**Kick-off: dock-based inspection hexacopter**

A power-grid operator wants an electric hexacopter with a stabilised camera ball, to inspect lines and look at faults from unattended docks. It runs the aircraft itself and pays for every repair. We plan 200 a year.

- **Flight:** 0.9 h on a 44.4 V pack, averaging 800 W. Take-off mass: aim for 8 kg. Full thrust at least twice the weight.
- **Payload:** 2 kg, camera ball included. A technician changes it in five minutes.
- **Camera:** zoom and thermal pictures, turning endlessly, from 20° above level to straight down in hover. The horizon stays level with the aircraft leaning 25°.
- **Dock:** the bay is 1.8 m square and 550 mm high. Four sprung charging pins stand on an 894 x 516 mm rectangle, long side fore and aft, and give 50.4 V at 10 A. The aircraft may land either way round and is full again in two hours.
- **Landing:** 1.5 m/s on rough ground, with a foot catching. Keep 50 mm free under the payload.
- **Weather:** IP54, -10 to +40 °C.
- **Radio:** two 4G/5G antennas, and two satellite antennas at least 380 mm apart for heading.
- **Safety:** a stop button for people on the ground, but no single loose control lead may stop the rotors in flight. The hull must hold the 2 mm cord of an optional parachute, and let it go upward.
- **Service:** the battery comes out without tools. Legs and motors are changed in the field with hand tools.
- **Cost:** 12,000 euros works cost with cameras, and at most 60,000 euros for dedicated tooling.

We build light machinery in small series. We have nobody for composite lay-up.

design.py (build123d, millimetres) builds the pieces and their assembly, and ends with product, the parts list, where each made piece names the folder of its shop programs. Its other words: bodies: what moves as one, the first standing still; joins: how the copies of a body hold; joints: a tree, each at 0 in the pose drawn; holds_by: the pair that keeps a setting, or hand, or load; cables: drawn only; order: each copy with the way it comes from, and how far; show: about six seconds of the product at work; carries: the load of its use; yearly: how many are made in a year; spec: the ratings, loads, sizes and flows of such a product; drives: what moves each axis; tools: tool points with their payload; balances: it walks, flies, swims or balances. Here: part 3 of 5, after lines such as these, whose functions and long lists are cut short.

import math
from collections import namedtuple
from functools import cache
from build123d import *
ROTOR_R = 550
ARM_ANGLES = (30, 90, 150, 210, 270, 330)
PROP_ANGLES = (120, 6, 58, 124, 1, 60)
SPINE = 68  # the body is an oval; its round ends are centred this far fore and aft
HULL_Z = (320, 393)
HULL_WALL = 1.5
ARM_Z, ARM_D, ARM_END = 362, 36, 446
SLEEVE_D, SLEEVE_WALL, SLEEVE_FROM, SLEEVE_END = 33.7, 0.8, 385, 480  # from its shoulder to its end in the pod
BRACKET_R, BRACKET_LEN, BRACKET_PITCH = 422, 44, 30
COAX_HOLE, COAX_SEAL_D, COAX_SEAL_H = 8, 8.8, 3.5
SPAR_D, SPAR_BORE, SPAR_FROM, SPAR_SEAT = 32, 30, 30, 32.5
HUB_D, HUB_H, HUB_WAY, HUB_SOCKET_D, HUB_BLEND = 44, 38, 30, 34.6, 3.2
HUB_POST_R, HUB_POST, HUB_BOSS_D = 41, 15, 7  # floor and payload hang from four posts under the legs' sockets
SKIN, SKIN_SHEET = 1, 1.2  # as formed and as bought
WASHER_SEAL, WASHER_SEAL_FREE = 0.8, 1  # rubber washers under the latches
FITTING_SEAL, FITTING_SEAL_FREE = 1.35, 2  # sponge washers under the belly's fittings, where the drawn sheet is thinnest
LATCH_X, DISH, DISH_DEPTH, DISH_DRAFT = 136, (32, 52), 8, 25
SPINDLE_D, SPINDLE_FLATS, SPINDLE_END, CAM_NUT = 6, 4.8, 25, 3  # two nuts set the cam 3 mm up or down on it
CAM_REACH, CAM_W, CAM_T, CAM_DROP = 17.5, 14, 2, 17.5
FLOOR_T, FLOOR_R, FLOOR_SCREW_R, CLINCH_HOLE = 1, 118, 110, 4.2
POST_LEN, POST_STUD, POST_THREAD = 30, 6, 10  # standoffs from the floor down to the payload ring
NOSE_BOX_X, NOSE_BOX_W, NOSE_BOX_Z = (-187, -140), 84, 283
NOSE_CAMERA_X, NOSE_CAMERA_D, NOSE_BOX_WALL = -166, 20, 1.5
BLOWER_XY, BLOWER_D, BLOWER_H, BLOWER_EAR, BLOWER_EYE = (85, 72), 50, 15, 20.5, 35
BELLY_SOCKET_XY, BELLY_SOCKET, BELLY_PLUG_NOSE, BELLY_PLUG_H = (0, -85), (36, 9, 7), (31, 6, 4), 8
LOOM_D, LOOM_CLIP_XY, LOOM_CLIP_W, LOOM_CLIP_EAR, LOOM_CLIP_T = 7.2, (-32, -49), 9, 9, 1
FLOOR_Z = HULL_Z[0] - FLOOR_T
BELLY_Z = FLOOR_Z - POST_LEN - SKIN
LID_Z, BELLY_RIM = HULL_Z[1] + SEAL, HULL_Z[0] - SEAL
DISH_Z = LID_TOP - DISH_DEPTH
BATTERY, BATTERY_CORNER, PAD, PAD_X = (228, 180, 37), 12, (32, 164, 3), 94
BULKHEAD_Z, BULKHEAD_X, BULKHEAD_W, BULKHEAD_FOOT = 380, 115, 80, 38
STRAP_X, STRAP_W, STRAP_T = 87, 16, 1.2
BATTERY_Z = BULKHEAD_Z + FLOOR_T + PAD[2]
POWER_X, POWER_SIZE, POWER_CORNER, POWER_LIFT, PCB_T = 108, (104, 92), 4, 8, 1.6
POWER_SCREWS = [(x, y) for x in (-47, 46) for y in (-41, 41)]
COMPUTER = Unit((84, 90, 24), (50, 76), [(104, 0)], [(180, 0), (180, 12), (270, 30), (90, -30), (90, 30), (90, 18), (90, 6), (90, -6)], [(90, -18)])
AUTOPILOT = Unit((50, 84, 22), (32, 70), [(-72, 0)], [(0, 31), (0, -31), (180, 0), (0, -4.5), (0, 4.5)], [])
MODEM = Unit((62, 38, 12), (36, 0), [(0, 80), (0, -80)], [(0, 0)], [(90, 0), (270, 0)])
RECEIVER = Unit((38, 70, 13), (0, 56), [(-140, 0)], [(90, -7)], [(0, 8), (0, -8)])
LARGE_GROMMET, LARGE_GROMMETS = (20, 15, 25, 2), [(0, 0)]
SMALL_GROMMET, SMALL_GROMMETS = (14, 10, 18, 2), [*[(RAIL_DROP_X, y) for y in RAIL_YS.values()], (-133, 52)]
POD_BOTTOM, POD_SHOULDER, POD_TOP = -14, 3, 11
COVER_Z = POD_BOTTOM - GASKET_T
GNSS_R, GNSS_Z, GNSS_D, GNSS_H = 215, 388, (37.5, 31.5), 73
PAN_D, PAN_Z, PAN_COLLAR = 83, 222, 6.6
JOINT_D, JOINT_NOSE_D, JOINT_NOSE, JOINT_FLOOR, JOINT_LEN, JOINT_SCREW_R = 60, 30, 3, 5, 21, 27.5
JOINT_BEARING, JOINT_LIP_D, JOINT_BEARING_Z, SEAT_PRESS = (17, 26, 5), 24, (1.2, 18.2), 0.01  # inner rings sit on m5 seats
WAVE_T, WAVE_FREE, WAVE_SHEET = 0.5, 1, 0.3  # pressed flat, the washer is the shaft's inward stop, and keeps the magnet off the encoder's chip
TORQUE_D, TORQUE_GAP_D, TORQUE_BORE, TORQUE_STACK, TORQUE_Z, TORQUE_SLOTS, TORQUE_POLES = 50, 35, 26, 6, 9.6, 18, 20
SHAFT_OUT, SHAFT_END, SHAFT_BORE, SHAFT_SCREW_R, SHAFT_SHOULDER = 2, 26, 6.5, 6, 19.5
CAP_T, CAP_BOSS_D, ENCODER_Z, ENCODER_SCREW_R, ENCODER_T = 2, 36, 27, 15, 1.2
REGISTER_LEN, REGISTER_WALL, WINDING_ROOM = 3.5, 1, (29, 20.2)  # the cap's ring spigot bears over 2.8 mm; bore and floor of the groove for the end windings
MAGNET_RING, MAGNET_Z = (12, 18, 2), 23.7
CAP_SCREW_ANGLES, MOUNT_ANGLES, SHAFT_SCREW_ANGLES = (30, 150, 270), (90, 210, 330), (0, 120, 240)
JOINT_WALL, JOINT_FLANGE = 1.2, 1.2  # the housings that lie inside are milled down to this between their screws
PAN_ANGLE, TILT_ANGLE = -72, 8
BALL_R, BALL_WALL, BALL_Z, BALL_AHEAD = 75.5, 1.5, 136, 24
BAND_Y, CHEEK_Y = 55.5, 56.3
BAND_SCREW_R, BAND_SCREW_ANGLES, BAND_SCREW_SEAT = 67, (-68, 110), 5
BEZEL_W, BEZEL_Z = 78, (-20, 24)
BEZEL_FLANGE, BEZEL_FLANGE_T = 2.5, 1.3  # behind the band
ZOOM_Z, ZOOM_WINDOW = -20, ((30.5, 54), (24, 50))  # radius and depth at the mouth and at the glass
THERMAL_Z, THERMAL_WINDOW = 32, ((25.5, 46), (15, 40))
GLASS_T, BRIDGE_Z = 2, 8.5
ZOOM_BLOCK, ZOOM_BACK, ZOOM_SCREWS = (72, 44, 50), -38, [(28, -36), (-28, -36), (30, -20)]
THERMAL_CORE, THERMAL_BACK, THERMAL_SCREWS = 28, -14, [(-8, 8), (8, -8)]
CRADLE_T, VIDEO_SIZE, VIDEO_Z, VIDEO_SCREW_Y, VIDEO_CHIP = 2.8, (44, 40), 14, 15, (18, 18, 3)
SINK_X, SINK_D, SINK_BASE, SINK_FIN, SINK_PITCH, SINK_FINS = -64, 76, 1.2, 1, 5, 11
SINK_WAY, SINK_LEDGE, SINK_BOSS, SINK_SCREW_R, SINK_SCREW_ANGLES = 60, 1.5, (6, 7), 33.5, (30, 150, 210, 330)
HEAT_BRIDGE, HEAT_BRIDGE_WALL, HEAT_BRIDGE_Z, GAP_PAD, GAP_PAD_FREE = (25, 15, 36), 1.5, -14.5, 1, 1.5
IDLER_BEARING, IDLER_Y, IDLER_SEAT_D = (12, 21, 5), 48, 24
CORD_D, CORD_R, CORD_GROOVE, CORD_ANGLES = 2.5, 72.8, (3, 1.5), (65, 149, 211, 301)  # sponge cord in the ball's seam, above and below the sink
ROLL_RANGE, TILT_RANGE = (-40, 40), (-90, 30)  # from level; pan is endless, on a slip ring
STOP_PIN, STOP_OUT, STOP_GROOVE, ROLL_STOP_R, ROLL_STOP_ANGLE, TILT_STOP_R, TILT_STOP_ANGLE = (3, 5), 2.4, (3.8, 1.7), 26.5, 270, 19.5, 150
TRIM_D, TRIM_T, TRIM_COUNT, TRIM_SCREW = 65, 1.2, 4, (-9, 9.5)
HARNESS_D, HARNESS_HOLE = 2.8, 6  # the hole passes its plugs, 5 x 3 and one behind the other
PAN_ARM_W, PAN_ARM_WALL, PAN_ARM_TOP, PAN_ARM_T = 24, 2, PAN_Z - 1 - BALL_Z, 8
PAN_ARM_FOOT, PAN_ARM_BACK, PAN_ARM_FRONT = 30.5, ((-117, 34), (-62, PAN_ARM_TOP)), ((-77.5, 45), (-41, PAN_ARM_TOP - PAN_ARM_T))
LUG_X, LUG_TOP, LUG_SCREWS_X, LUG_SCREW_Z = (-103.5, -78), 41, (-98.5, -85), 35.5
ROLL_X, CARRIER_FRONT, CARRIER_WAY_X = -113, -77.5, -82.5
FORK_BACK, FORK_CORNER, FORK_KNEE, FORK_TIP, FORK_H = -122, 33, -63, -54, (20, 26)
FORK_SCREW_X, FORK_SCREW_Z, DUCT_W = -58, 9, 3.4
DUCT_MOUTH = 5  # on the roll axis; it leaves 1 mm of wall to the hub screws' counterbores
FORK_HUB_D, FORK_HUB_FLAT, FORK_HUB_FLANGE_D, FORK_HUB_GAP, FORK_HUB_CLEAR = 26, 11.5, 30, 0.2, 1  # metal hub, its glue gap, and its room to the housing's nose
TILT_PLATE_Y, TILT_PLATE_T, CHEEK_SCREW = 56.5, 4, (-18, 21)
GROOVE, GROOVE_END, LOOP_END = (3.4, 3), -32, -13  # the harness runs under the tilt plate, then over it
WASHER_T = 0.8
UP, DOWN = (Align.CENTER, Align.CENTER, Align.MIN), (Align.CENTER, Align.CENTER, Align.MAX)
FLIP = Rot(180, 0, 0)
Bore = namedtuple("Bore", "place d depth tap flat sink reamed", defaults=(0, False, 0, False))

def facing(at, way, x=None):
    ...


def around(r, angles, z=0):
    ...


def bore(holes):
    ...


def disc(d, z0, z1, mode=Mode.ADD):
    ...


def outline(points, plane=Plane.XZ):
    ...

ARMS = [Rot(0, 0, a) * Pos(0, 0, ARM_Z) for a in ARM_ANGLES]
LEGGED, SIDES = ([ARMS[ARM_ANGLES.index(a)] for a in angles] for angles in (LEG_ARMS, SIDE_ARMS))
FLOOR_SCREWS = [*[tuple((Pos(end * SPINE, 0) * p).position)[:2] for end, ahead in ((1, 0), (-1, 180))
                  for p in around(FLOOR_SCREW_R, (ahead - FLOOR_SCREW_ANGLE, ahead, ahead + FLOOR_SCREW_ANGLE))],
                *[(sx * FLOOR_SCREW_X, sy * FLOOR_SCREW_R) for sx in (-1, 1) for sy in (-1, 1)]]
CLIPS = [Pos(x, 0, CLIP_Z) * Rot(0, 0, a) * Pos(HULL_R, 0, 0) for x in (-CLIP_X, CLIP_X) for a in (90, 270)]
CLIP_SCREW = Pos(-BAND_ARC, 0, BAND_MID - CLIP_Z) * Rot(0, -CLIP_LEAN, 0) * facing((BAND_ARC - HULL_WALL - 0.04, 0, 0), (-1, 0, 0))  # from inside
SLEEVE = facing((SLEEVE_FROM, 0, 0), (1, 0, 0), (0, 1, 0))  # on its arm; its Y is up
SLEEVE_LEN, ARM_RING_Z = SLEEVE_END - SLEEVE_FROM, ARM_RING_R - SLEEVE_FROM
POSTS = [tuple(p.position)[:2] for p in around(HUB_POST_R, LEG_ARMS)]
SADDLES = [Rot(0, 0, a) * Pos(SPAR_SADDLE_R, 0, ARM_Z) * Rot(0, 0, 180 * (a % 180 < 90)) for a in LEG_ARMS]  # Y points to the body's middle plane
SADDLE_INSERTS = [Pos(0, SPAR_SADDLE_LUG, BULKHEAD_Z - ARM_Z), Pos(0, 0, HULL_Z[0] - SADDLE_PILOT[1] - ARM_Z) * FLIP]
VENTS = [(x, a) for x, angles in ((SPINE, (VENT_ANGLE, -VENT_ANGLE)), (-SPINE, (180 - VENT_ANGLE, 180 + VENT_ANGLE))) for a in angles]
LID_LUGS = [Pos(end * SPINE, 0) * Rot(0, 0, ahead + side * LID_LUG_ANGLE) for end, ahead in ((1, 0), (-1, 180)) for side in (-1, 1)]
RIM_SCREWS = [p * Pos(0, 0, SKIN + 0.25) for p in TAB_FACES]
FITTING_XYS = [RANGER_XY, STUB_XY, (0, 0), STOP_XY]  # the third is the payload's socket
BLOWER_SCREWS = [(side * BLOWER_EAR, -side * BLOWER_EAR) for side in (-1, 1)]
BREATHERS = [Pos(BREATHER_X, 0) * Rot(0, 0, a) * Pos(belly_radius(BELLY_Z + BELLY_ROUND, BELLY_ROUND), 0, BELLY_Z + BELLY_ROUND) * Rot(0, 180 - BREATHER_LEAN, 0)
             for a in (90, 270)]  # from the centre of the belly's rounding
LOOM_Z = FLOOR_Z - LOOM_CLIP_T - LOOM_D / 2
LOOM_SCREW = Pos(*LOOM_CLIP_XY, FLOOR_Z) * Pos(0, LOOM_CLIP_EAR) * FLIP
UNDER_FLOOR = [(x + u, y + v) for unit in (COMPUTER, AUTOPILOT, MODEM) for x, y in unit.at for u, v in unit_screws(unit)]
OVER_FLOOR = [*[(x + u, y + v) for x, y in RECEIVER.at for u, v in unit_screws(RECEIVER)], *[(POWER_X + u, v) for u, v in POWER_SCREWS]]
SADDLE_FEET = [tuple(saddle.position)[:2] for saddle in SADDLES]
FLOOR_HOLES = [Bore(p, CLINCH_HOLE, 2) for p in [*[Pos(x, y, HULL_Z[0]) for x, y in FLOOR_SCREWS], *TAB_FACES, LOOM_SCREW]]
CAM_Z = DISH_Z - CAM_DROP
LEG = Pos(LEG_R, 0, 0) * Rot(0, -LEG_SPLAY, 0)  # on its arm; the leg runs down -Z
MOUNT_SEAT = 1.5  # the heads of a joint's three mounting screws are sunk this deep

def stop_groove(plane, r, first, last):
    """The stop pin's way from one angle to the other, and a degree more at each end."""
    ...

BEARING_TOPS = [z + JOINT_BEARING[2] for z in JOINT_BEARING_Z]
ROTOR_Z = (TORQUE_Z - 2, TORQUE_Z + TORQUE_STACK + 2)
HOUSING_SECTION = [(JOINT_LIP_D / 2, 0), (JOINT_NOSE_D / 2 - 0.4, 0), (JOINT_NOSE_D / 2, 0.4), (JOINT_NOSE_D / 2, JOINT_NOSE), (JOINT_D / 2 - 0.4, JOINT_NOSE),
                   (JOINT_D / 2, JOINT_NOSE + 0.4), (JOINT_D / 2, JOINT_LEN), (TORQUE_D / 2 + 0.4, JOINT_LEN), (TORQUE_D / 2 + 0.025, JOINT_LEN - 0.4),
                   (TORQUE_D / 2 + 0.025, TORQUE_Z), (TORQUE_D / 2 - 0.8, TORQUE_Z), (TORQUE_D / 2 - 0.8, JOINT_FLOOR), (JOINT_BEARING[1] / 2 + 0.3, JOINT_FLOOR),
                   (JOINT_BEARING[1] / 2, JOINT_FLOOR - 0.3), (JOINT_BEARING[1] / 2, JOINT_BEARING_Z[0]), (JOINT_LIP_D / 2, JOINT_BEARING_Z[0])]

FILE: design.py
HOUSING_HOLES = [*[Bore(p, 2.5, 9, 7) for p in around(JOINT_SCREW_R, CAP_SCREW_ANGLES, JOINT_LEN)],
                 *[Bore(p * FLIP, 2.5, 8, 6) for p in around(JOINT_SCREW_R, MOUNT_ANGLES, JOINT_NOSE)]]


ROLL_STOP = Rot(0, 0, ROLL_STOP_ANGLE) * Pos(ROLL_STOP_R, 0, JOINT_NOSE)
ROLL_HOUSING_HOLES = [*HOUSING_HOLES[:3], Bore(ROLL_STOP * FLIP, STOP_PIN[0], STOP_PIN[1], reamed=True)]


def make_roll_housing():
    with BuildPart() as housing:
        revolve(outline(HOUSING_SECTION), Axis.Z)
        bore(ROLL_HOUSING_HOLES)
    return housing.part


def make_joint_housing():
    """For pan and tilt."""
    with BuildSketch(Plane.XY.offset(JOINT_LEN)) as ribbed:
        Circle(TORQUE_D / 2 + JOINT_WALL)
        with Locations(*around(JOINT_SCREW_R, CAP_SCREW_ANGLES + MOUNT_ANGLES)):
            Circle(2.4)
        fillet(ribbed.vertices().filter_by(lambda v: abs(math.hypot(v.X, v.Y) - TORQUE_D / 2 - JOINT_WALL) < 0.01 and abs(v.Y) > 0.1), 3.1)
    with BuildPart() as waste:
        disc(JOINT_D + 2, JOINT_NOSE + JOINT_FLANGE, JOINT_LEN)
        extrude(ribbed.sketch, -JOINT_LEN, mode=Mode.SUBTRACT)
    with BuildPart() as housing:
        revolve(outline(HOUSING_SECTION), Axis.Z)
        add(waste.part, mode=Mode.SUBTRACT)
        bore(HOUSING_HOLES)
    return housing.part


SEAT_R, ROTOR_SEAT_R = (JOINT_BEARING[0] + SEAT_PRESS) / 2, TORQUE_BORE / 2 - 0.015
SHAFT_SECTION = [(SHAFT_BORE / 2, -SHAFT_OUT), (SEAT_R - 0.3, -SHAFT_OUT), (SEAT_R, 0.3 - SHAFT_OUT), (SEAT_R, BEARING_TOPS[0]), (SHAFT_SHOULDER / 2, BEARING_TOPS[0]),
                 (SHAFT_SHOULDER / 2, ROTOR_Z[0] - 0.8), (14.5, ROTOR_Z[0] - 0.8), (14.5, ROTOR_Z[0]), (ROTOR_SEAT_R, ROTOR_Z[0]), (ROTOR_SEAT_R, ROTOR_Z[1] - 0.4),
                 (ROTOR_SEAT_R - 0.4, ROTOR_Z[1]), (SHAFT_SHOULDER / 2, ROTOR_Z[1]), (SHAFT_SHOULDER / 2, JOINT_BEARING_Z[1]), (SEAT_R, JOINT_BEARING_Z[1]),
                 (SEAT_R, MAGNET_Z - 0.3), (SEAT_R - 0.3, MAGNET_Z), (MAGNET_RING[0] / 2 - 0.02, MAGNET_Z), (MAGNET_RING[0] / 2 - 0.02, SHAFT_END - 0.3),
                 (MAGNET_RING[0] / 2 - 0.32, SHAFT_END), (SHAFT_BORE / 2, SHAFT_END)]
SHAFT_SCREWS = around(SHAFT_SCREW_R, SHAFT_SCREW_ANGLES)
SHAFT_HOLES = [Bore(Pos(0, 0, -SHAFT_OUT) * p * FLIP, 2.5, 9, 7) for p in SHAFT_SCREWS]


def make_joint_shaft():
    with BuildPart() as shaft:
        revolve(outline(SHAFT_SECTION), Axis.Z)
        bore(SHAFT_HOLES)
    return shaft.part


CAP_TOP = JOINT_LEN + CAP_T
REGISTER_Z, REGISTER_BORE = JOINT_LEN - REGISTER_LEN, TORQUE_D - 2 * REGISTER_WALL
END_CAP_SECTION = [(JOINT_BEARING[1] / 2 + 0.3, JOINT_BEARING_Z[1]), (REGISTER_BORE / 2, JOINT_BEARING_Z[1]), (REGISTER_BORE / 2, REGISTER_Z), (TORQUE_D / 2 - 0.3, REGISTER_Z),
                   (TORQUE_D / 2, REGISTER_Z + 0.3), (TORQUE_D / 2, JOINT_LEN), (JOINT_D / 2, JOINT_LEN), (JOINT_D / 2, CAP_TOP), (CAP_BOSS_D / 2, CAP_TOP),
                   (CAP_BOSS_D / 2, ENCODER_Z), (JOINT_LIP_D / 2, ENCODER_Z), (JOINT_LIP_D / 2, BEARING_TOPS[1] + WAVE_T),
                   (JOINT_BEARING[1] / 2, BEARING_TOPS[1] + WAVE_T), (JOINT_BEARING[1] / 2, JOINT_BEARING_Z[1] + 0.3)]
ENCODER_SCREWS = around(ENCODER_SCREW_R, (0, 180))
LEAD_HOLE_R, ENCODER_PLUG_R = 21.3, 13
LEAD_ANGLE, INLET_ANGLE, PHASE_ANGLE, OUTLET_ANGLE = MOUNT_ANGLES[1], 90, 255, 320  # the phases' bush, and the board's three sockets
END_CAP_HOLES = [*[Bore(p, 2.9, CAP_T) for p in around(JOINT_SCREW_R, CAP_SCREW_ANGLES, CAP_TOP)],
                 *[Bore(p, 5, CAP_T + 0.8) for p in around(LEAD_HOLE_R, MOUNT_ANGLES, CAP_TOP)],
                 *[Bore(Pos(0, 0, ENCODER_Z) * p, 2, 5, 3.6) for p in ENCODER_SCREWS]]


def make_joint_cap():
    with BuildSketch(Plane.XY.offset(CAP_TOP)) as boss:
        Circle(WINDING_ROOM[0] / 2)
        with Locations(*ENCODER_SCREWS):
            Circle(2.6)
        fillet(boss.vertices().filter_by(lambda v: abs(v.Y) > 0.1), 3.1)
    with BuildPart() as waste:
        disc(JOINT_D, CAP_TOP, ENCODER_Z)
        extrude(boss.sketch, JOINT_LEN, mode=Mode.SUBTRACT)
    with BuildPart() as cap:
        revolve(outline(END_CAP_SECTION), Axis.Z)
        with Locations((0, 0, REGISTER_Z)):
            add(washer(WINDING_ROOM[0], REGISTER_BORE, WINDING_ROOM[1] - REGISTER_Z), mode=Mode.SUBTRACT)
        add(waste.part, mode=Mode.SUBTRACT)
        bore(END_CAP_HOLES)
    return cap.part


def make_wave_washer():
    """Three waves, at its free height; it loads the bearings with 15 N."""
    with BuildPart() as wave:
        for angle in range(0, 121, 15):
            with BuildSketch(Plane.XZ.rotated((0, 0, angle))):
                with Locations((JOINT_LIP_D / 2 - 0.1, (WAVE_FREE - WAVE_SHEET) / 2 * math.cos(math.radians(3 * angle)))):
                    Rectangle(1.9, WAVE_SHEET)
        loft()
    with BuildPart() as ring:
        with PolarLocations(0, 3):
            add(wave.part)
    return ring.part


def make_lead_bush():
    """Pushed into a 5 mm hole, up to its flange."""
    with BuildPart() as bush:
        disc(6.4, 0, 0.8)
        disc(5.2, -CAP_T - 0.8, 0)
        disc(3, -CAP_T - 0.8, 0.8, Mode.SUBTRACT)
    return bush.part


def make_axis_plug():
    """Shuts the left tilt plate's hole, which no lead uses."""
    with BuildPart() as bung:
        disc(HARNESS_HOLE + 1.2, 0, 0.8)
        disc(HARNESS_HOLE + 0.5, -2.8, 0)
    return bung.part


def make_harness_seal():
    """Slit, so that it goes round the harness once the plugs are through."""
    with BuildPart() as seal:
        add(make_axis_plug())
        disc(HARNESS_D, -2.8, 0.8, Mode.SUBTRACT)
    return seal.part


def make_torque_stack():
    with BuildPart() as stack:
        disc(TORQUE_D, 0, TORQUE_STACK)
        disc(TORQUE_GAP_D, 0, TORQUE_STACK, Mode.SUBTRACT)
        with PolarLocations(TORQUE_GAP_D / 2, TORQUE_SLOTS):
            Box(2.4, 1.2, TORQUE_STACK, align=UP, mode=Mode.SUBTRACT)
    return stack.part


def make_torque_winding():
    """The end windings on one face of the stack."""
    with BuildPart() as winding:
        disc(TORQUE_D - 3.2, 0, 4)
        disc(TORQUE_GAP_D + 2.6, 0, 4, Mode.SUBTRACT)
        chamfer(winding.edges().group_by(Axis.Z)[-1], 1.2)
        with Locations((0, 0, 1)):
            with PolarLocations(LEAD_HOLE_R, TORQUE_SLOTS):
                Box(7, 0.8, 3, align=UP, mode=Mode.SUBTRACT)
    return winding.part


def make_torque_rotor():
    outer, long = TORQUE_GAP_D - 1.2, ROTOR_Z[1] - ROTOR_Z[0]
    with BuildPart() as rotor:
        disc(outer, 0, long)
        disc(TORQUE_BORE, 0, long, Mode.SUBTRACT)
        with PolarLocations(outer / 2, TORQUE_POLES):
            Box(4, 0.5, long, align=UP, mode=Mode.SUBTRACT)
    return rotor.part


def make_encoder_board():
    """Encoder and motor bridge of one joint; the harness loops through it."""
    with BuildPart() as board:
        with BuildSketch():
            Circle(CAP_BOSS_D / 2)
            Circle(6, mode=Mode.SUBTRACT)
            with Locations(*ENCODER_SCREWS):
                Circle(1.1, mode=Mode.SUBTRACT)
        extrude(amount=ENCODER_T)
        with Locations((0, -8, 0)):
            Box(3, 3, 0.7, align=DOWN)  # the sensor, over the magnet ring
        with Locations(*around(ENCODER_PLUG_R, (INLET_ANGLE, PHASE_ANGLE, OUTLET_ANGLE), ENCODER_T)):
            Box(4, 9, 3.5, align=UP)
        with Locations(*around(ENCODER_PLUG_R - 2, (35, 145), ENCODER_T)):
            Box(5, 5, 1, align=UP)  # bridge and controller
    return board.part


# ======== Pan arm, roll carrier and fork; their origins are at the ball's centre

PAN_SLOPE = Vector(PAN_ARM_BACK[1][0] - PAN_ARM_BACK[0][0], 0, PAN_ARM_BACK[1][1] - PAN_ARM_BACK[0][1])
CHANNEL = Plane((PAN_ARM_BACK[0][0], 0, PAN_ARM_BACK[0][1]), x_dir=PAN_SLOPE, z_dir=(PAN_SLOPE.Z, 0, -PAN_SLOPE.X)).offset(PAN_ARM_WALL)
PAN_SCREWS = [Pos(-BALL_AHEAD, 0, PAN_ARM_TOP - PAN_ARM_T) * p * FLIP for p in SHAFT_SCREWS]
PAN_SCREW_SINK, PAN_GROOVE_DEPTH = 3, 5.5
PAN_GROOVE_RUNS = [(-BALL_AHEAD, -36, 4.6), (-36, -59, 9)]  # from, to, width


def across_lug(y):
    return [facing((x, side * y, LUG_SCREW_Z), (0, side, 0)) for x in LUG_SCREWS_X for side in (-1, 1)]


PAN_ARM_HOLES = [*[Bore(p, 2.9, PAN_ARM_WALL) for p in across_lug(PAN_ARM_W / 2)],
                 *[Bore(p, 5, PAN_SCREW_SINK, flat=True) for p in PAN_SCREWS], *[Bore(p, 2.9, PAN_ARM_T) for p in PAN_SCREWS],
                 Bore(Pos(-BALL_AHEAD, 0, PAN_ARM_TOP), HARNESS_HOLE, PAN_ARM_T)]


@cache
def make_pan_arm():
    """A channel, open toward the ball, in which the harness runs."""
    low = PAN_ARM_TOP - PAN_ARM_T
    side = [(PAN_ARM_BACK[0][0], PAN_ARM_FOOT), *PAN_ARM_BACK, (-BALL_AHEAD, PAN_ARM_TOP), (-BALL_AHEAD, low), *PAN_ARM_FRONT[::-1], (PAN_ARM_FRONT[0][0], PAN_ARM_FOOT)]
    with BuildPart() as arm:
        extrude(outline(side), PAN_ARM_W / 2, both=True)
        fillet([e for e in arm.edges().filter_by(Axis.Y) if (round(e.center().X, 1), round(e.center().Z, 1)) in PAN_ARM_FRONT], 5.2)
        with Locations((-BALL_AHEAD, 0, 0)):
            disc(PAN_ARM_W, low, PAN_ARM_TOP)
            disc(JOINT_BEARING[0] + 0.05, PAN_ARM_TOP - 1, PAN_ARM_TOP, Mode.SUBTRACT)
        with BuildSketch(CHANNEL):
            with Locations((PAN_SLOPE.length - 2, 0)):
                RectangleRounded(100, PAN_ARM_W - 2 * PAN_ARM_WALL, 5.2, align=(Align.MAX, Align.CENTER))
        extrude(amount=40, mode=Mode.SUBTRACT)
        with BuildSketch(Plane.XY.offset(low + PAN_GROOVE_DEPTH)):
            for start, end, wide in PAN_GROOVE_RUNS:
                SlotCenterPoint(((start + end) / 2, 0), (end, 0), wide)
        extrude(amount=-30, mode=Mode.SUBTRACT)
        bore(PAN_ARM_HOLES)
    return arm.part


ROLL = facing((ROLL_X, 0, 0), (1, 0, 0), (0, 1, 0))  # the roll joint's place
CARRIER_LEN = CARRIER_FRONT - ROLL_X
LUG_W = PAN_ARM_W - 2 * PAN_ARM_WALL - 0.1
CARRIER_SCREWS = [ROLL * p for p in around(JOINT_SCREW_R, CAP_SCREW_ANGLES, CARRIER_LEN)]
CARRIER_HOLES = [*[Bore(p, 2.9, CARRIER_LEN - CAP_TOP) for p in CARRIER_SCREWS], *[Bore(p, 2.5, 6.3, 5) for p in across_lug(LUG_W / 2)],
                 Bore(Pos(CARRIER_WAY_X, 0, LUG_TOP), HARNESS_HOLE, LUG_TOP - 24)]


def make_roll_carrier():
    """Closes the roll joint toward the ball; its lug goes up into the pan arm."""
    with BuildPart() as carrier:
        with Locations(ROLL):
            disc(JOINT_D, CAP_TOP, CARRIER_LEN)
        with BuildSketch(Plane.YZ.offset(CARRIER_FRONT)):
            with Locations((0, LUG_TOP)):
                Rectangle(LUG_W, 14, align=(Align.CENTER, Align.MAX))
        extrude(amount=CAP_TOP - CARRIER_LEN)
        fillet([e for e in carrier.edges().filter_by(Axis.X) if 27 < e.center().Z < JOINT_D / 2 and abs(abs(e.center().Y) - LUG_W / 2) < 0.01], 3.1)
        with Locations((CARRIER_FRONT, 0, LUG_TOP)):
            Box(CARRIER_FRONT - LUG_X[0], LUG_W, LUG_TOP - PAN_ARM_FOOT, align=(Align.MAX, Align.CENTER, Align.MAX))
        with BuildSketch(Plane(ROLL).offset(CAP_TOP)):
            Circle(JOINT_D / 2 - 1.5)
            with Locations(*around(JOINT_SCREW_R + 3, CAP_SCREW_ANGLES)):
                SlotCenterToCenter(6, 5, mode=Mode.SUBTRACT)
            offset(amount=-3.1)
            offset(amount=3.1)
        extrude(amount=CARRIER_LEN - 1.2 - CAP_TOP, mode=Mode.SUBTRACT)
        bore(CARRIER_HOLES)
    return carrier.part


FORK_FACE = ROLL_X + JOINT_NOSE - 0.5
FORK_HUB_SEAT = ROLL_X - SHAFT_OUT - 3.5
FORK_SCREWS = [facing((FORK_SCREW_X, side * TILT_PLATE_Y, z), (0, side, 0)) for side in (1, -1) for z in (-FORK_SCREW_Z, FORK_SCREW_Z)]
DUCT = [(FORK_BACK + 3, 0, 0), (FORK_BACK + 3, -31, 0), (FORK_KNEE - 6, -53, 0), (FORK_KNEE + 6, -TILT_PLATE_Y - 1.5, 0)]
FORK_HUB_BACK, DUCT_FLOOR = FORK_BACK - ROLL_X, DUCT[0][0] - DUCT_W / 2 - ROLL_X  # heights on the roll joint
FORK_HUB_HOLES = [Bore(Pos(0, 0, FORK_HUB_BACK) * p * FLIP, d, end - FORK_HUB_BACK, flat=flat)
                  for d, end, flat in ((4.9, FORK_HUB_SEAT - ROLL_X, True), (2.9, -SHAFT_OUT, False)) for p in SHAFT_SCREWS]


def plain_fork_hub(gap=0):
    with BuildPart() as hub:
        with BuildSketch(Plane.XY.offset(DUCT_FLOOR)):
            Circle(FORK_HUB_D / 2 + gap)
            with Locations((FORK_HUB_FLAT + gap, 0)):
                Rectangle(FORK_HUB_D, FORK_HUB_D, align=(Align.MIN, Align.CENTER), mode=Mode.SUBTRACT)
        extrude(amount=-FORK_HUB_CLEAR - DUCT_FLOOR)
        disc(FORK_HUB_FLANGE_D + 2 * gap, FORK_HUB_BACK, DUCT_FLOOR)
    return hub.part


def make_fork_hub():
    """Bonded into the fork from behind, flush and clocked by its flat; the screws clamp it straight to the roll shaft. The origin is the roll joint's."""
    with BuildPart() as hub:
        add(plain_fork_hub())
        disc(JOINT_BEARING[0] + 0.05, -SHAFT_OUT, 0, Mode.SUBTRACT)
        with BuildSketch(Plane.XY.offset(DUCT_FLOOR)):
            Circle(DUCT_MOUTH / 2)
            Rectangle(FORK_HUB_D, DUCT_W, align=(Align.MAX, Align.CENTER))
        extrude(amount=-DUCT_FLOOR, mode=Mode.SUBTRACT)
        bore(FORK_HUB_HOLES)
    return hub.part


@cache
def make_fork():
    """The roll joint's output; the harness is laid from inside into a groove in its right arm, on a bead of silicone."""
    half = [(FORK_BACK, FORK_CORNER), (FORK_KNEE - 0.2, TILT_PLATE_Y + TILT_PLATE_T), (FORK_KNEE - 0.2, TILT_PLATE_Y), (FORK_TIP, TILT_PLATE_Y),
            (FORK_TIP, 54.4), (FORK_TIP - 4, 50.3), (FORK_KNEE - 3, 47), (FORK_FACE, JOINT_D / 2 + 1)]
    rear, front = FORK_H[0] / 2, FORK_H[1] / 2
    with BuildPart() as fork:
        extrude(outline(half + [(x, -y) for x, y in half[::-1]], Plane.XY), front, both=True)
        extrude(outline([(FORK_BACK, -rear), (FORK_KNEE, -front), (0, -front), (0, front), (FORK_KNEE, front), (FORK_BACK, rear)]), 70, both=True, mode=Mode.INTERSECT)
        hub = [(0, FORK_BACK), (JOINT_D / 2 - 5, FORK_BACK), (JOINT_D / 2 - 1.5, FORK_BACK + 2), (JOINT_D / 2, FORK_BACK + 6), (JOINT_D / 2, FORK_FACE), (0, FORK_FACE)]
        revolve(outline([(x, r) for r, x in hub]), Axis.X)
        with Locations(ROLL):
            disc(JOINT_NOSE_D + 1.5, -FORK_HUB_CLEAR, JOINT_NOSE, Mode.SUBTRACT)
            add(plain_fork_hub(FORK_HUB_GAP), mode=Mode.SUBTRACT)
            with Locations((0, 0, DUCT_FLOOR)):
                Cone(FORK_HUB_D / 2 + FORK_HUB_GAP + 0.5, FORK_HUB_FLAT, 1, align=UP, mode=Mode.SUBTRACT)  # leads the hub in
        bore([Bore(p, 3.5, 4.5) for p in FORK_SCREWS])
        out = DUCT_W / 2
        floor = [(x - out * dx, y - out * dy) for (x, y, _), (dx, dy) in zip(DUCT, ((1, 0), (1, 0.7), (0.4, 1), (0.4, 1)))]
        extrude(outline([*floor, (0, floor[-1][1]), (0, 0)], Plane.XY), out, both=True, mode=Mode.SUBTRACT)
        face = Plane(ROLL).offset(FORK_FACE - ROLL_X)
        extrude(stop_groove(face, ROLL_STOP_R, *[ROLL_STOP_ANGLE + a for a in ROLL_RANGE]), STOP_OUT, dir=(-1, 0, 0), mode=Mode.SUBTRACT)
        with BuildSketch(face):
            SlotArc(Edge.make_circle(22, Plane.XY, 45, 135), 9)
        extrude(amount=-8.5, mode=Mode.SUBTRACT)
    return fork.part


CHEEK_SCREWS = [(CHEEK_SCREW[0], side * CHEEK_SCREW[1]) for side in (-1, 1)]
TRIM_SCREWS = [(TRIM_SCREW[0], side * TRIM_SCREW[1]) for side in (-1, 1)]
TILT_STOP = Rot(0, 0, TILT_STOP_ANGLE) * Pos(TILT_STOP_R, 0, 0)

TILT_PLATE_HOLES = [*[Bore(Pos(0, 0, TILT_PLATE_T) * p, 2.9, TILT_PLATE_T) for p in SHAFT_SCREWS],
                    *[Bore(Pos(FORK_SCREW_X, y, TILT_PLATE_T), 2.9, TILT_PLATE_T) for y in (-FORK_SCREW_Z, FORK_SCREW_Z)],
                    *[Bore(Pos(x, y, TILT_PLATE_T), 2, TILT_PLATE_T, TILT_PLATE_T) for x, y in CHEEK_SCREWS], Bore(Pos(0, 0, TILT_PLATE_T), HARNESS_HOLE, TILT_PLATE_T),
                    *[Bore(Pos(x, y, TILT_PLATE_T), 2.5, TILT_PLATE_T, TILT_PLATE_T) for x, y in TRIM_SCREWS],
                    Bore(TILT_STOP * FLIP, STOP_PIN[0], TILT_PLATE_T + 2, reamed=True)]


def make_tilt_plate():
    """Joins a fork arm to the tilt axis. The origin is on that axis, in the face toward the ball."""
    with BuildPart() as plate:
        with BuildSketch() as shape:
            Rectangle(-FORK_KNEE, FORK_H[1], align=(Align.MAX, Align.CENTER))
            Circle(FORK_H[1] / 2)
            with Locations((CHEEK_SCREW[0], 0)):
                SlotCenterToCenter(2 * CHEEK_SCREW[1], 8, rotation=90)
            fillet([v for v in shape.vertices() if abs(abs(v.X - CHEEK_SCREW[0]) - 4) < 0.01 and abs(abs(v.Y) - FORK_H[1] / 2) < 0.01], 3.2)
        extrude(amount=TILT_PLATE_T)
        disc(JOINT_BEARING[0] + 0.05, 0, 1, Mode.SUBTRACT)
        with Locations((GROOVE_END, 0, 0)):
            Box(GROOVE_END - FORK_KNEE, GROOVE[0], GROOVE[1], align=(Align.MAX, Align.CENTER, Align.MIN), mode=Mode.SUBTRACT)
        with BuildSketch():
            with Locations(((GROOVE_END + LOOP_END) / 2 - 3, 0)):
                SlotOverall(LOOP_END - GROOVE_END + 6, 10)
        extrude(amount=TILT_PLATE_T, mode=Mode.SUBTRACT)
        bore(TILT_PLATE_HOLES)
    return plate.part


COUPLER_X, COUPLER, COUPLER_SOCKET_Z = -20, (8, 14, 7), 5


def make_harness_coupler():
    """Two sockets back to back, across the right plate's window: with the cheek off, the ball's lead and the fork's are parted here."""
    with BuildPart() as coupler:
        Box(*COUPLER, align=UP)
        with Locations((0, 0, COUPLER_SOCKET_Z)):
            with GridLocations(COUPLER[0], 0, 2, 1):
                Box(5, 10.5, 3, mode=Mode.SUBTRACT)
    return coupler.part


def make_trim_plate():
    with BuildPart() as plate:
        with BuildSketch():
            Circle(TRIM_D / 2)
            Circle(9, mode=Mode.SUBTRACT)
            Rectangle(TRIM_D, 7, align=(Align.MAX, Align.CENTER), mode=Mode.SUBTRACT)
            with Locations((COUPLER_X + COUPLER[0] / 2 + 2, 0)):
                Rectangle(TRIM_D, COUPLER[1] + 2, align=(Align.MAX, Align.CENTER), mode=Mode.SUBTRACT)
            with Locations(*CHEEK_SCREWS):
                Circle(4, mode=Mode.SUBTRACT)
            with Locations(*TRIM_SCREWS):
                Circle(1.4, mode=Mode.SUBTRACT)
        extrude(amount=TRIM_T)
    return plate.part


CHEEK_SEAT = TILT_PLATE_Y + TILT_PLATE_T + 5


def make_cheek():
    """Z is the tilt axis, from the ball's centre."""
    top = TILT_PLATE_Y + TILT_PLATE_T
    with BuildPart() as cheek:
        Sphere(BALL_R)
        split(bisect_by=Plane.XY.offset(CHEEK_Y))
        disc(2 * math.sqrt(BALL_R ** 2 - CHEEK_Y ** 2) - 1.6, 0, BALL_R, Mode.INTERSECT)
        Sphere(BALL_R - BALL_WALL, mode=Mode.SUBTRACT)
        with Locations(*CHEEK_SCREWS):
            disc(7, top, BALL_R)
        Sphere(BALL_R, mode=Mode.INTERSECT)
        with Locations((FORK_KNEE, 0, top + 0.2)):
            Box(50, FORK_H[1] + 0.5, 10, align=DOWN, mode=Mode.SUBTRACT)
        bore([Bore(Pos(x, y, BALL_R), d, deep) for x, y in CHEEK_SCREWS for d, deep in ((2.4, 20), (4.3, BALL_R - CHEEK_SEAT))])
    return cheek.part


IDLER_END, IDLER_TIP, IDLER_R = TILT_PLATE_Y + 1, IDLER_Y - IDLER_BEARING[2], (IDLER_BEARING[0] + SEAT_PRESS) / 2
IDLER_SECTION = [(SHAFT_BORE / 2, IDLER_TIP), (IDLER_R - 0.3, IDLER_TIP), (IDLER_R, IDLER_TIP + 0.3), (IDLER_R, IDLER_Y),
                 (7.2, IDLER_Y), (7.2, IDLER_Y + 0.5), (SEAT_R, IDLER_Y + 0.5), (SEAT_R, IDLER_END - 0.3), (SEAT_R - 0.3, IDLER_END), (SHAFT_BORE / 2, IDLER_END)]
IDLER_HOLES = [Bore(Pos(0, 0, IDLER_END) * p, 2.5, 7.3, 6) for p in SHAFT_SCREWS]


def make_idler_pin():
    with BuildPart() as pin:
        revolve(outline(IDLER_SECTION), Axis.Z)
        bore(IDLER_HOLES)
    return pin.part


IDLER_SEAT_Y = (IDLER_TIP - 1, IDLER_Y + 1.5)
IDLER_SEAT_SECTION = [(IDLER_BEARING[1] / 2, IDLER_SEAT_Y[0]), (IDLER_SEAT_D / 2 - 0.3, IDLER_SEAT_Y[0]), (IDLER_SEAT_D / 2, IDLER_SEAT_Y[0] + 0.3),
                      (IDLER_SEAT_D / 2, IDLER_SEAT_Y[1]), (IDLER_BEARING[1] / 2 + 0.3, IDLER_SEAT_Y[1]), (IDLER_BEARING[1] / 2, IDLER_SEAT_Y[1] - 0.3)]


def make_idler_seat():
    """An H7 bore in which the idler bearing floats; it is bonded into the cradle with the axis lined up."""
    with BuildPart() as seat:
        revolve(outline(IDLER_SEAT_SECTION), Axis.Z)
    return seat.part


# ======== Camera ball; origins at its centre

def side_of_ball(side, y=0):
    """Z points out along the tilt axis, X ahead."""
    return facing((0, side * y, 0), (0, side, 0), (1, 0, 0))


def mounts(side, y):
    return [facing((JOINT_SCREW_R * math.cos(math.radians(a)), side * y, JOINT_SCREW_R * math.sin(math.radians(a))), (0, side, 0)) for a in MOUNT_ANGLES]


def band_screws(side, y):
    return [facing((BAND_SCREW_R * math.cos(math.radians(a)), side * y, BAND_SCREW_R * math.sin(math.radians(a))), (0, side, 0)) for a in BAND_SCREW_ANGLES]


def bezel_outline(grow):
    with BuildSketch(Plane.YZ.offset(20)) as shape:
        with Locations((0, sum(BEZEL_Z) / 2)):
            SlotCenterToCenter(BEZEL_Z[1] - BEZEL_Z[0], BEZEL_W + 2 * grow, rotation=90)
    return shape.sketch


def ball(r):
    """A sphere with its poles on the tilt axis and its seam at the back."""
    return Solid.make_sphere(r).moved(facing((0, 0, 0), (0, 1, 0), (-1, 0, 0)))


def along_seam(section, start, end):
    """A section in radius and y, swept round the ball's back between two angles from the line of sight."""
    with BuildPart() as swept:
        revolve(section.moved(Rot(0, -start, 0)), Axis((0, 0, 0), (0, -1, 0)), end - start)
    return swept.part


def seam_cord(start, end):
    with BuildSketch() as section:
        with Locations((CORD_R, -CORD_GROOVE[1] / 2)):
            Circle(CORD_D / 2)
    return along_seam(section.sketch, start, end)


SINK = facing((SINK_X, 0, 0), (-1, 0, 0), (0, 1, 0))  # in the ledge that the sink lies on; its X is the tilt axis
SINK_SCREWS = around(SINK_SCREW_R, SINK_SCREW_ANGLES)
SINK_HOLES = [Bore(Pos(0, 0, SINK_BASE) * p, 2.5, SINK_BASE) for p in SINK_SCREWS]


def make_heat_sink():
    """Bedded in sealant on both bands, which its screws tie together. The fins end on the ball's sphere."""
    with BuildPart() as sink:
        disc(SINK_D, 0, SINK_BASE)
        with BuildSketch():
            with GridLocations(SINK_PITCH, 0, SINK_FINS, 1):
                Rectangle(SINK_FIN, SINK_D)
            Circle(SINK_D / 2, mode=Mode.INTERSECT)
        extrude(amount=BALL_R + SINK_X)
        add(SINK.inverse() * ball(BALL_R).rotate(Axis.Y, 180), mode=Mode.INTERSECT)
        bore(SINK_HOLES)
    return sink.part


def make_heat_bridge():
    """A length of rectangular tube, bonded to the sink with heat-conducting epoxy."""
    deep, high, long = HEAT_BRIDGE
    with BuildPart() as bridge:
        Box(deep, high, long)
        Box(deep - 2 * HEAT_BRIDGE_WALL, high - 2 * HEAT_BRIDGE_WALL, long, mode=Mode.SUBTRACT)
    return bridge.part


def gap_pad(long, wide):
    with BuildPart() as pad:
        Box(long, wide, GAP_PAD_FREE, align=UP)
    return pad.part


def band_half(side, screw_hole, rim_h):
    with BuildPart() as rim:
        with Locations(side_of_ball(side, 0.1)):
            add(washer(2 * CORD_R - CORD_GROOVE[0] - 2.4, 2 * BALL_R - BALL_WALL, rim_h))
        extrude(bezel_outline(2.8), BALL_R, mode=Mode.SUBTRACT)
    with BuildPart() as room:
        add(ball(BALL_R - BALL_WALL))
        Box(200, 2 * (BAND_Y - BALL_WALL), 200, mode=Mode.INTERSECT)
        with Locations(side_of_ball(side)):
            disc(JOINT_D + 4, BAND_Y - JOINT_NOSE, BAND_Y, Mode.SUBTRACT)
        with Locations(*band_screws(side, 0)):
            Cylinder(4, 2 * BAND_Y, mode=Mode.SUBTRACT)
        with Locations(SINK):
            disc(2 * BALL_R, -SINK_LEDGE, BALL_R, Mode.SUBTRACT)
            with Locations(*SINK_SCREWS):
                disc(SINK_BOSS[0], -SINK_BOSS[1], 0, Mode.SUBTRACT)
    with BuildPart() as half:
        add(ball(BALL_R))
        with Locations(side_of_ball(side, 0.1)):
            Box(200, 200, BAND_Y - 0.1, align=UP, mode=Mode.INTERSECT)
        add(room.part, mode=Mode.SUBTRACT)
        add(rim.part)
        with Locations(*band_screws(side, 0)):
            Cylinder(3, BAND_SCREW_SEAT, align=UP)
        extrude(bezel_outline(0.25), BALL_R, mode=Mode.SUBTRACT)
        with Locations(SINK):
            disc(2 * BALL_R, 0, BALL_R, Mode.SUBTRACT)
        bore([Bore(side_of_ball(side, BAND_Y), JOINT_NOSE_D + 0.3, 4), Bore(SINK, SINK_WAY, SINK_BOSS[1]), *[Bore(SINK * p, 1.8, SINK_BOSS[1] - 1) for p in SINK_SCREWS],
              *[Bore(p, d, deep) for p in mounts(side, BAND_Y) for d, deep in ((2.9, 4), (5.2, MOUNT_SEAT))],
              *[Bore(p, screw_hole, BAND_Y) for p in band_screws(side, BAND_Y)]])
        bore([Bore(p, 4.6, BAND_Y - BAND_SCREW_SEAT * (1 if side < 0 else 2)) for p in band_screws(side, BAND_Y)])
    return half.part


def make_band_left():
    with BuildPart() as band:
        add(band_half(1, 1.8, 1.2))
        extrude(stop_groove(Plane(side_of_ball(1, BAND_Y)), TILT_STOP_R, *[TILT_STOP_ANGLE + a for a in TILT_RANGE]), STOP_GROOVE[1], dir=(0, -1, 0), mode=Mode.SUBTRACT)
    return band.part


def make_band_right():
    with BuildSketch() as groove:
        with Locations((CORD_R, -0.1)):
            Rectangle(CORD_GROOVE[0], 2 * CORD_GROOVE[1])
    with BuildPart() as band:
        add(band_half(-1, 2.5, CORD_GROOVE[1] + 1.2))
        add(along_seam(groove.sketch, CORD_ANGLES[0], CORD_ANGLES[-1]), mode=Mode.SUBTRACT)
    return band.part


def window_axis(z):
    return facing((0, 0, z), (1, 0, 0), (0, 1, 0))


def window_cup(z, window, wall):
    """The recess in front of a camera, grown by wall; it ends in the seat of the glass."""
    (mouth, at), (glass, floor) = window
    back = floor - GLASS_T - 1
    steps = ([(0, back), (glass + 2.5, back), (mouth + wall, at - wall)] if wall else
             [(0, back), (glass + 1.1, back), (glass + 1.1, floor - 1), (glass, floor - 1), (glass, floor), (mouth, at)])
    with BuildPart() as cup:
        revolve(outline([*steps, (mouth + wall, BALL_R + 1), (0, BALL_R + 1)]), Axis.Z)
    return cup.part.moved(window_axis(z))


def make_bezel():
    """The front plate with both windows. Its flange is bonded behind the band, and keeps its thickness out to a square edge."""
    windows = ((ZOOM_Z, ZOOM_WINDOW), (THERMAL_Z, THERMAL_WINDOW))
    inside = BALL_R - BALL_WALL - 0.15
    with BuildPart() as dome:
        extrude(bezel_outline(BEZEL_FLANGE), BALL_R)
        add(ball(inside), mode=Mode.INTERSECT)
    with BuildPart() as bezel:
        thicken(dome.faces().filter_by(GeomType.SPHERE), -2 * BEZEL_FLANGE_T)
        extrude(bezel_outline(0), BALL_R)
        add(ball(inside - BEZEL_FLANGE_T), mode=Mode.SUBTRACT)
        for z, window in windows:
            add(window_cup(z, window, 1.5))
        for z, window in windows:
            add(window_cup(z, window, 0), mode=Mode.SUBTRACT)
        with Locations((THERMAL_WINDOW[0][1], 0, BRIDGE_Z)):
            Box(40, 34, 1.2, align=(Align.MIN, Align.CENTER, Align.CENTER))
        add(ball(BALL_R), mode=Mode.INTERSECT)
    return bezel.part


def make_zoom_glass():
    return washer(0, 2 * ZOOM_WINDOW[1][0] + 2, GLASS_T)


def make_thermal_glass():
    return washer(0, 2 * THERMAL_WINDOW[1][0] + 2, GLASS_T)


def make_zoom_camera():
    long, wide, high = ZOOM_BLOCK
    front = ZOOM_WINDOW[1][1] - GLASS_T - 2
    with BuildPart() as camera:
        with Locations((ZOOM_BACK + long / 2, 0, ZOOM_Z)):
            Box(long, wide, high)
        chamfer(camera.edges().filter_by(Axis.X), 3)
        with Locations(window_axis(ZOOM_Z)):
            disc(wide - 1, 0, front)
            for step, d in enumerate((38, 30, 22)):
                disc(d, front - 1.5 * (step + 1), front, Mode.SUBTRACT)
        bore([Bore(facing((x, -wide / 2, z), (0, -1, 0)), 2, 4.5) for x, z in ZOOM_SCREWS])
    return camera.part


SHELF_Z = THERMAL_Z - THERMAL_CORE / 2


def make_thermal_camera():
    front = THERMAL_WINDOW[1][1] - GLASS_T - 2
    with BuildPart() as camera:
        with Locations((THERMAL_BACK + THERMAL_CORE / 2, 0, THERMAL_Z)):
            Box(THERMAL_CORE, THERMAL_CORE, THERMAL_CORE)
        with Locations(window_axis(THERMAL_Z)):
            disc(THERMAL_CORE - 2, 0, front)
            disc(20, front - 2, front, Mode.SUBTRACT)
        bore([Bore(Pos(x, y, SHELF_Z) * FLIP, 2, 4.5) for x, y in THERMAL_SCREWS])
    return camera.part


VIDEO_SOCKETS = (13, 34)
CRADLE_Y, CRADLE_BACK = ZOOM_BLOCK[1] / 2, ZOOM_BACK - 3
VIDEO_X = SINK_X + GAP_PAD + VIDEO_CHIP[2] + PCB_T  # the board's front, on the cradle's posts
VIDEO_SCREWS = [facing((VIDEO_X, y, VIDEO_Z), (-1, 0, 0)) for y in (-VIDEO_SCREW_Y, VIDEO_SCREW_Y)]
CRADLE_HOLES = [Bore(side_of_ball(-1, BAND_Y), IDLER_SEAT_D + 0.4, BAND_Y - IDLER_SEAT_Y[0])]


def make_camera_cradle():
    """Carries both cameras, the video board and the idler bearing."""
    low, corner = ZOOM_Z - 21, (Align.MIN, Align.MIN, Align.MIN)
    with BuildPart() as cradle:
        with Locations((CRADLE_BACK, -CRADLE_Y - CRADLE_T, low)):
            Box(ZOOM_BACK + ZOOM_BLOCK[0] - CRADLE_BACK, CRADLE_T, JOINT_SCREW_R + 4 - low, align=corner)
        with Locations((CRADLE_BACK, -CRADLE_Y, SHELF_Z - CRADLE_T)):
            Box(THERMAL_BACK + THERMAL_CORE - CRADLE_BACK, CRADLE_Y + THERMAL_CORE / 2, CRADLE_T, align=corner)
        with Locations((CRADLE_BACK, -CRADLE_Y, VIDEO_Z - 6)):
            Box(CRADLE_T, CRADLE_Y + VIDEO_SCREW_Y + 4, SHELF_Z - VIDEO_Z + 6, align=corner)
        with Locations(*VIDEO_SCREWS):
            Cylinder(3, CRADLE_BACK - VIDEO_X, align=DOWN)
        with Locations(*mounts(-1, BAND_Y - JOINT_NOSE)):
            Cylinder(3.8, BAND_Y - JOINT_NOSE - CRADLE_Y, align=DOWN)
        for post in mounts(-1, BAND_Y - JOINT_NOSE)[1:]:  # gussets brace the zoom camera's plate
            x, y, z = post.position
            extrude(outline([(y + 1, z), (-CRADLE_Y - 1, z), (-CRADLE_Y - 1, low), (-CRADLE_Y - CRADLE_T - 3, low), (y + 1, z - 12)], Plane.YZ.offset(x)), 1, both=True)
        with Locations((0, -CRADLE_Y - 1, -JOINT_SCREW_R / 2 - 2.5)):
            Box(1.75 * JOINT_SCREW_R, BAND_Y - JOINT_NOSE - CRADLE_Y - 2, 1.6, align=(Align.CENTER, Align.MAX, Align.CENTER))
        with Locations(side_of_ball(-1)):
            disc(2 * JOINT_SCREW_R, BAND_Y - JOINT_NOSE - 2, BAND_Y - JOINT_NOSE)
            disc(JOINT_NOSE_D, IDLER_SEAT_Y[0] - 1.5, BAND_Y)
            disc(IDLER_BEARING[1] - 3, IDLER_SEAT_Y[0] - 1.5, BAND_Y, Mode.SUBTRACT)
        bore([*CRADLE_HOLES, *[Bore(p, 3.5, 6) for p in mounts(-1, BAND_Y - JOINT_NOSE)], *[Bore(p, 1.8, 6) for p in VIDEO_SCREWS],
              *[Bore(facing((x, -CRADLE_Y - CRADLE_T, z), (0, -1, 0)), 2.4, CRADLE_T) for x, z in ZOOM_SCREWS],
              *[Bore(Pos(x, y, SHELF_Z), 2.4, CRADLE_T) for x, y in THERMAL_SCREWS]])
    return cradle.part


def make_video_board():
    """Video encoder with the ball's inertial unit; X runs across the ball. The encoder faces the sink, the sockets the cameras."""
    with BuildPart() as board:
        with BuildSketch():
            RectangleRounded(*VIDEO_SIZE, 4)
            with Locations((-VIDEO_SCREW_Y, 0), (VIDEO_SCREW_Y, 0)):
                Circle(1.2, mode=Mode.SUBTRACT)
        extrude(amount=PCB_T)
        with Locations((0, 0, PCB_T)):
            Box(*VIDEO_CHIP, align=UP)
        with GridLocations(*VIDEO_SOCKETS, 3, 2):
            Box(9, 4, 4, align=DOWN)
    return board.part


# ======== Standard parts

def key_socket(key, z):
    with BuildSketch(Plane.XY.offset(z)) as socket:
        RegularPolygon(key / 2, 6, major_radius=False)
    return socket.sketch


def shank(d, long):
    return [(0, -long), (0.38 * d, -long), (d / 2, 0.12 * d - long), (d / 2, 0)]


@cache
def button_screw(d, long):
    """ISO 7380."""
    head, high, key = {2.5: (4.7, 1.4, 1.5), 3: (5.7, 1.65, 2), 4: (7.6, 2.2, 2.5)}[d]
    with BuildPart() as screw:
        revolve(outline([*shank(d, long), (head / 2, 0), (head / 2, 0.15 * high), (0.44 * head, 0.5 * high), (0.25 * head, high), (0, high)]), Axis.Z)
        extrude(key_socket(key, high), -0.65 * high, mode=Mode.SUBTRACT)
    return screw.part


@cache
def cap_screw(d, long):
    """ISO 4762."""
    head, key = {2: (3.8, 1.5), 2.5: (4.5, 2), 3: (5.5, 2.5)}[d]
    with BuildPart() as screw:
        revolve(outline([*shank(d, long), (head / 2, 0), (head / 2, 0.9 * d), (head / 2 - 0.08 * d, d), (0, d)]), Axis.Z)
        extrude(key_socket(key, d), -0.55 * d, mode=Mode.SUBTRACT)
    return screw.part


def sunk_screw(long):
    """ISO 10642, M3."""
    with BuildPart() as screw:
        revolve(outline([*shank(3, long)[:3], (1.5, -1.86), (3.36, 0), (0, 0)]), Axis.Z)
        extrude(key_socket(2, 0), -1.3, mode=Mode.SUBTRACT)
    return screw.part


def tapping_screw(long):
    """Pan head, 2.2 mm."""
    with BuildPart() as screw:
        revolve(outline([(0, -long), (0.2, -long), (1.1, 1.76 - long), (1.1, 0), (2.1, 0), (2.1, 1.05), (1.4, 1.8), (0, 1.8)]), Axis.Z)
        with Locations((0, 0, 1.8)):
            with PolarLocations(0, 2, angular_range=180):
                Box(2.2, 0.5, 1, align=DOWN, mode=Mode.SUBTRACT)
    return screw.part


def washer(hole, d, thick):
    with BuildPart() as ring:
        disc(d, 0, thick)
        if hole:
            disc(hole, 0, thick, Mode.SUBTRACT)
    return ring.part


def hexagon(flats, hole, high):
    with BuildPart() as nut:
        extrude(key_socket(flats, 0), high)
        disc(hole, 0, high, Mode.SUBTRACT)
    return nut.part


def insert(d, long):
    with BuildPart() as bush:
        disc(d + 1, -long, 0)
        disc(d, -long, 0, Mode.SUBTRACT)
    return bush.part


def make_clinch_nut():
    with BuildPart() as nut:
        disc(6.3, 0, 1.5)
        disc(CLINCH_HOLE, -0.9, 0)
        disc(3, -0.9, 1.5, Mode.SUBTRACT)
    return nut.part


def dowel(d, long):
    """ISO 2338."""
    with BuildPart() as pin:
        disc(d, 0, long)
        chamfer(pin.edges().filter_by(GeomType.CIRCLE), 0.3)
    return pin.part


def post(long):
    """A male-female standoff; the origin is in the shoulder under its stud."""
    with BuildPart() as standoff:
        extrude(key_socket(5.5, 0), long)
        disc(3, -POST_STUD, 0)
        disc(3, long - POST_THREAD, long, Mode.SUBTRACT)
    return standoff.part


def o_ring(hole, cord):
    with BuildPart() as ring:
        Torus((hole + cord) / 2, cord / 2)
    return ring.part


def grommet(hole, way, d, lip):
    """For sheet of 1 to 1.5 mm; the origin is in the sheet's middle."""
    with BuildPart() as ring:
        disc(d, 0.75, 0.75 + lip)
        disc(d, -0.75 - lip, -0.75)
        fillet(ring.edges().filter_by(GeomType.CIRCLE), 0.4 * lip)
        disc(hole, -0.75, 0.75)
        disc(way, -5, 5, Mode.SUBTRACT)
    return ring.part


def inner_ring(size):
    return washer(size[0], size[0] + 2.9, size[2])


def outer_ring(size):
    with BuildPart() as ring:
        disc(size[1], 0, size[2])
        chamfer(ring.edges().filter_by(GeomType.CIRCLE), 0.3)
        disc(size[0] + 3, 0, size[2], Mode.SUBTRACT)
    return ring.part


# ======== Where the copies stand

def each(frames, *places):
    return [frame * place for frame in frames for place in places]


def lift(z):
    return Pos(0, 0, z)


PODS = each(ARMS, Pos(ROTOR_R, 0, 0))
SIDE_PODS, END_PODS = each(SIDES, Pos(ROTOR_R, 0, 0)), each(LEGGED, Pos(ROTOR_R, 0, 0))
COVERS, MOTORS = each(PODS, lift(COVER_Z)), each(PODS, lift(POD_TOP))
BELLS = [motor * Rot(0, 0, park - arm) for motor, park, arm in zip(MOTORS, PROP_ANGLES, ARM_ANGLES)]
LEGS = each(LEGGED, LEG)
GNSS = each(SIDES, Pos(GNSS_R, 0, GNSS_Z - ARM_Z))
STEMS = each(SIDES, Pos(BRACKET_R, 0, 0))
SPAR = facing((SPAR_FROM, 0, 0), (1, 0, 0), (0, 1, 0))
COAX_SEAL = Pos(BRACKET_R, 0, (SLEEVE_WALL - SLEEVE_D - COAX_SEAL_H) / 2)
LATCHES = [Rot(0, 0, a) * Pos(LATCH_X, 0, DISH_Z + WASHER_SEAL) for a in (0, 180)]
CAMS = [Rot(0, 0, a) * Pos(LATCH_X, 0, CAM_Z) for a in (0, 180)]
FITTINGS = [Pos(x, y, BELLY_Z - FITTING_SEAL) for x, y in FITTING_XYS]
BLOWER = Pos(*BLOWER_XY, BELLY_Z + SKIN)
ENDS = [Pos(), Rot(0, 0, 180)]
POWER = Pos(POWER_X, 0, HULL_Z[0] + POWER_LIFT)
GIMBAL = Rot(0, 0, PAN_ANGLE) * Pos(BALL_AHEAD, 0, BALL_Z)
BALL = GIMBAL * Rot(0, -TILT_ANGLE, 0)
TILT = facing((0, BAND_Y, 0), (0, -1, 0), (1, 0, 0))
STATORS = [lift(PAN_Z), GIMBAL * ROLL, BALL * TILT]  # pan, roll, tilt
SHAFTS = [Rot(0, 0, PAN_ANGLE) * lift(PAN_Z), GIMBAL * ROLL, GIMBAL * TILT]
TILT_PLATES = [GIMBAL * side_of_ball(side, TILT_PLATE_Y) for side in (1, -1)]
CHEEKS = [GIMBAL * side_of_ball(side) for side in (1, -1)]
VIDEO = BALL * facing((VIDEO_X, 0, VIDEO_Z), (-1, 0, 0), (0, 1, 0))


def hung(unit):
    return [Pos(x, y, FLOOR_Z) * FLIP for x, y in unit.at]


AT = {
    "Airframe": [Pos()],
    "Arm sleeve": each(ARMS, SLEEVE),
    "Spar": each(LEGGED, SPAR),
    "Side spar": each(SIDES, SPAR),
    "Hub core": [lift(ARM_Z)],
    "Spar ring": each(ARMS, SLEEVE * lift(ARM_RING_Z)),
    "Hub post": [Pos(x, y, HULL_Z[0] + HUB_POST) * FLIP for x, y in POSTS],
    "Spar saddle": SADDLES,
    "Saddle insert": each(SADDLES, *SADDLE_INSERTS),
    "Saddle washer": [Pos(x, y, FLOOR_Z) * FLIP for x, y in SADDLE_FEET],
    "Saddle screw": [Pos(x, y, FLOOR_Z - WASHER_T) * FLIP for x, y in SADDLE_FEET],
    "Cord clip": CLIPS,
    "Clip screw": each(CLIPS, CLIP_SCREW),
    "Lid": [Pos()],
    "Lid lug": LID_LUGS,
    "Vent membrane": [Pos(x, 0, 0) * Rot(0, 0, a) for x, a in [*VENTS, (-SPINE, 180)]],
    "Belly": [Pos()],
    "Nose box": [Pos()],
    "Breather mesh": BREATHERS,
    "Intake mesh": [BLOWER],
    "Blower": [BLOWER],
    "Blower screw": each([BLOWER], *[Pos(x, y, -SKIN) * FLIP for x, y in BLOWER_SCREWS]),
    "Lid seal": [lift(HULL_Z[1])],
    "Rim seal": [lift(BELLY_RIM)],
    "Belly socket": [Pos(*BELLY_SOCKET_XY, BELLY_Z + SKIN)],
    "Belly plug": [Pos(*BELLY_SOCKET_XY, BELLY_Z + SKIN + BELLY_SOCKET[2])],
    "Loom clip": [Pos(*LOOM_CLIP_XY, LOOM_Z)],
    "Loom screw": [LOOM_SCREW * lift(2 * LOOM_CLIP_T)],
    "Floor": [Pos()],

    "Clinch nut": [hole.place * lift(-FLOOR_T) * FLIP for hole in FLOOR_HOLES],
    "Large grommet": [Pos(x, y, FLOOR_Z + FLOOR_T / 2) for x, y in LARGE_GROMMETS],
    "Small grommet": [Pos(x, y, FLOOR_Z + FLOOR_T / 2) for x, y in SMALL_GROMMETS],
    "Floor washer": [Pos(x, y, HULL_Z[0] + HULL_WALL) for x, y in FLOOR_SCREWS],
    "Floor screw": [Pos(x, y, HULL_Z[0] + HULL_WALL + WASHER_T) for x, y in FLOOR_SCREWS],
    "Rim screw": RIM_SCREWS,
    "Bulkhead": each(ENDS, Pos(BULKHEAD_X, 0, BULKHEAD_Z)),
    "Bulkhead screw": each(SADDLES, SADDLE_INSERTS[0] * lift(FLOOR_T)),
    "Latch body": LATCHES,
    "Latch knob": LATCHES,
    "Latch seal": each(LATCHES, lift(-WASHER_SEAL)),
    "Latch nut": each(LATCHES, lift(-WASHER_SEAL - SKIN) * FLIP),
    "Latch cam": CAMS,
    "Cam nut": each(CAMS, lift(CAM_T + CAM_NUT) * FLIP, FLIP),
    "Battery": [lift(BATTERY_Z)],
    "Hub guard": [lift(ARM_Z - HUB_H / 2)],
    "Battery pad": each(ENDS, Pos(PAD_X, 0, BULKHEAD_Z + FLOOR_T)),
    "Battery strap": [Pos(x, 0, BULKHEAD_Z) for x in (-STRAP_X, STRAP_X)],
    "Power board": [POWER],
    "Board standoff": [Pos(POWER_X + u, v, HULL_Z[0]) for u, v in POWER_SCREWS],
    "Board screw": each([POWER], *[Pos(u, v, PCB_T) for u, v in POWER_SCREWS]),
    "Computer": hung(COMPUTER),
    "Flight controller": hung(AUTOPILOT),
    "Modem": hung(MODEM),
    "Satellite receiver": [Pos(x, y, HULL_Z[0]) for x, y in RECEIVER.at],
    "Unit screw": [Pos(x, y, HULL_Z[0]) for x, y in UNDER_FLOOR],
    "Deck screw": [Pos(x, y, FLOOR_Z) * FLIP for x, y in OVER_FLOOR],
    "Payload post": [Pos(x, y, FLOOR_Z) * FLIP for x, y in POSTS],
    "Landing camera": [Pos(NOSE_CAMERA_X, 0, NOSE_BOX_Z + 1.2)],
    "Range sensor": FITTINGS[:1],
    "Stub antenna": FITTINGS[1:2],
    "Payload socket": FITTINGS[2:3],
    "Stop button": FITTINGS[3:],
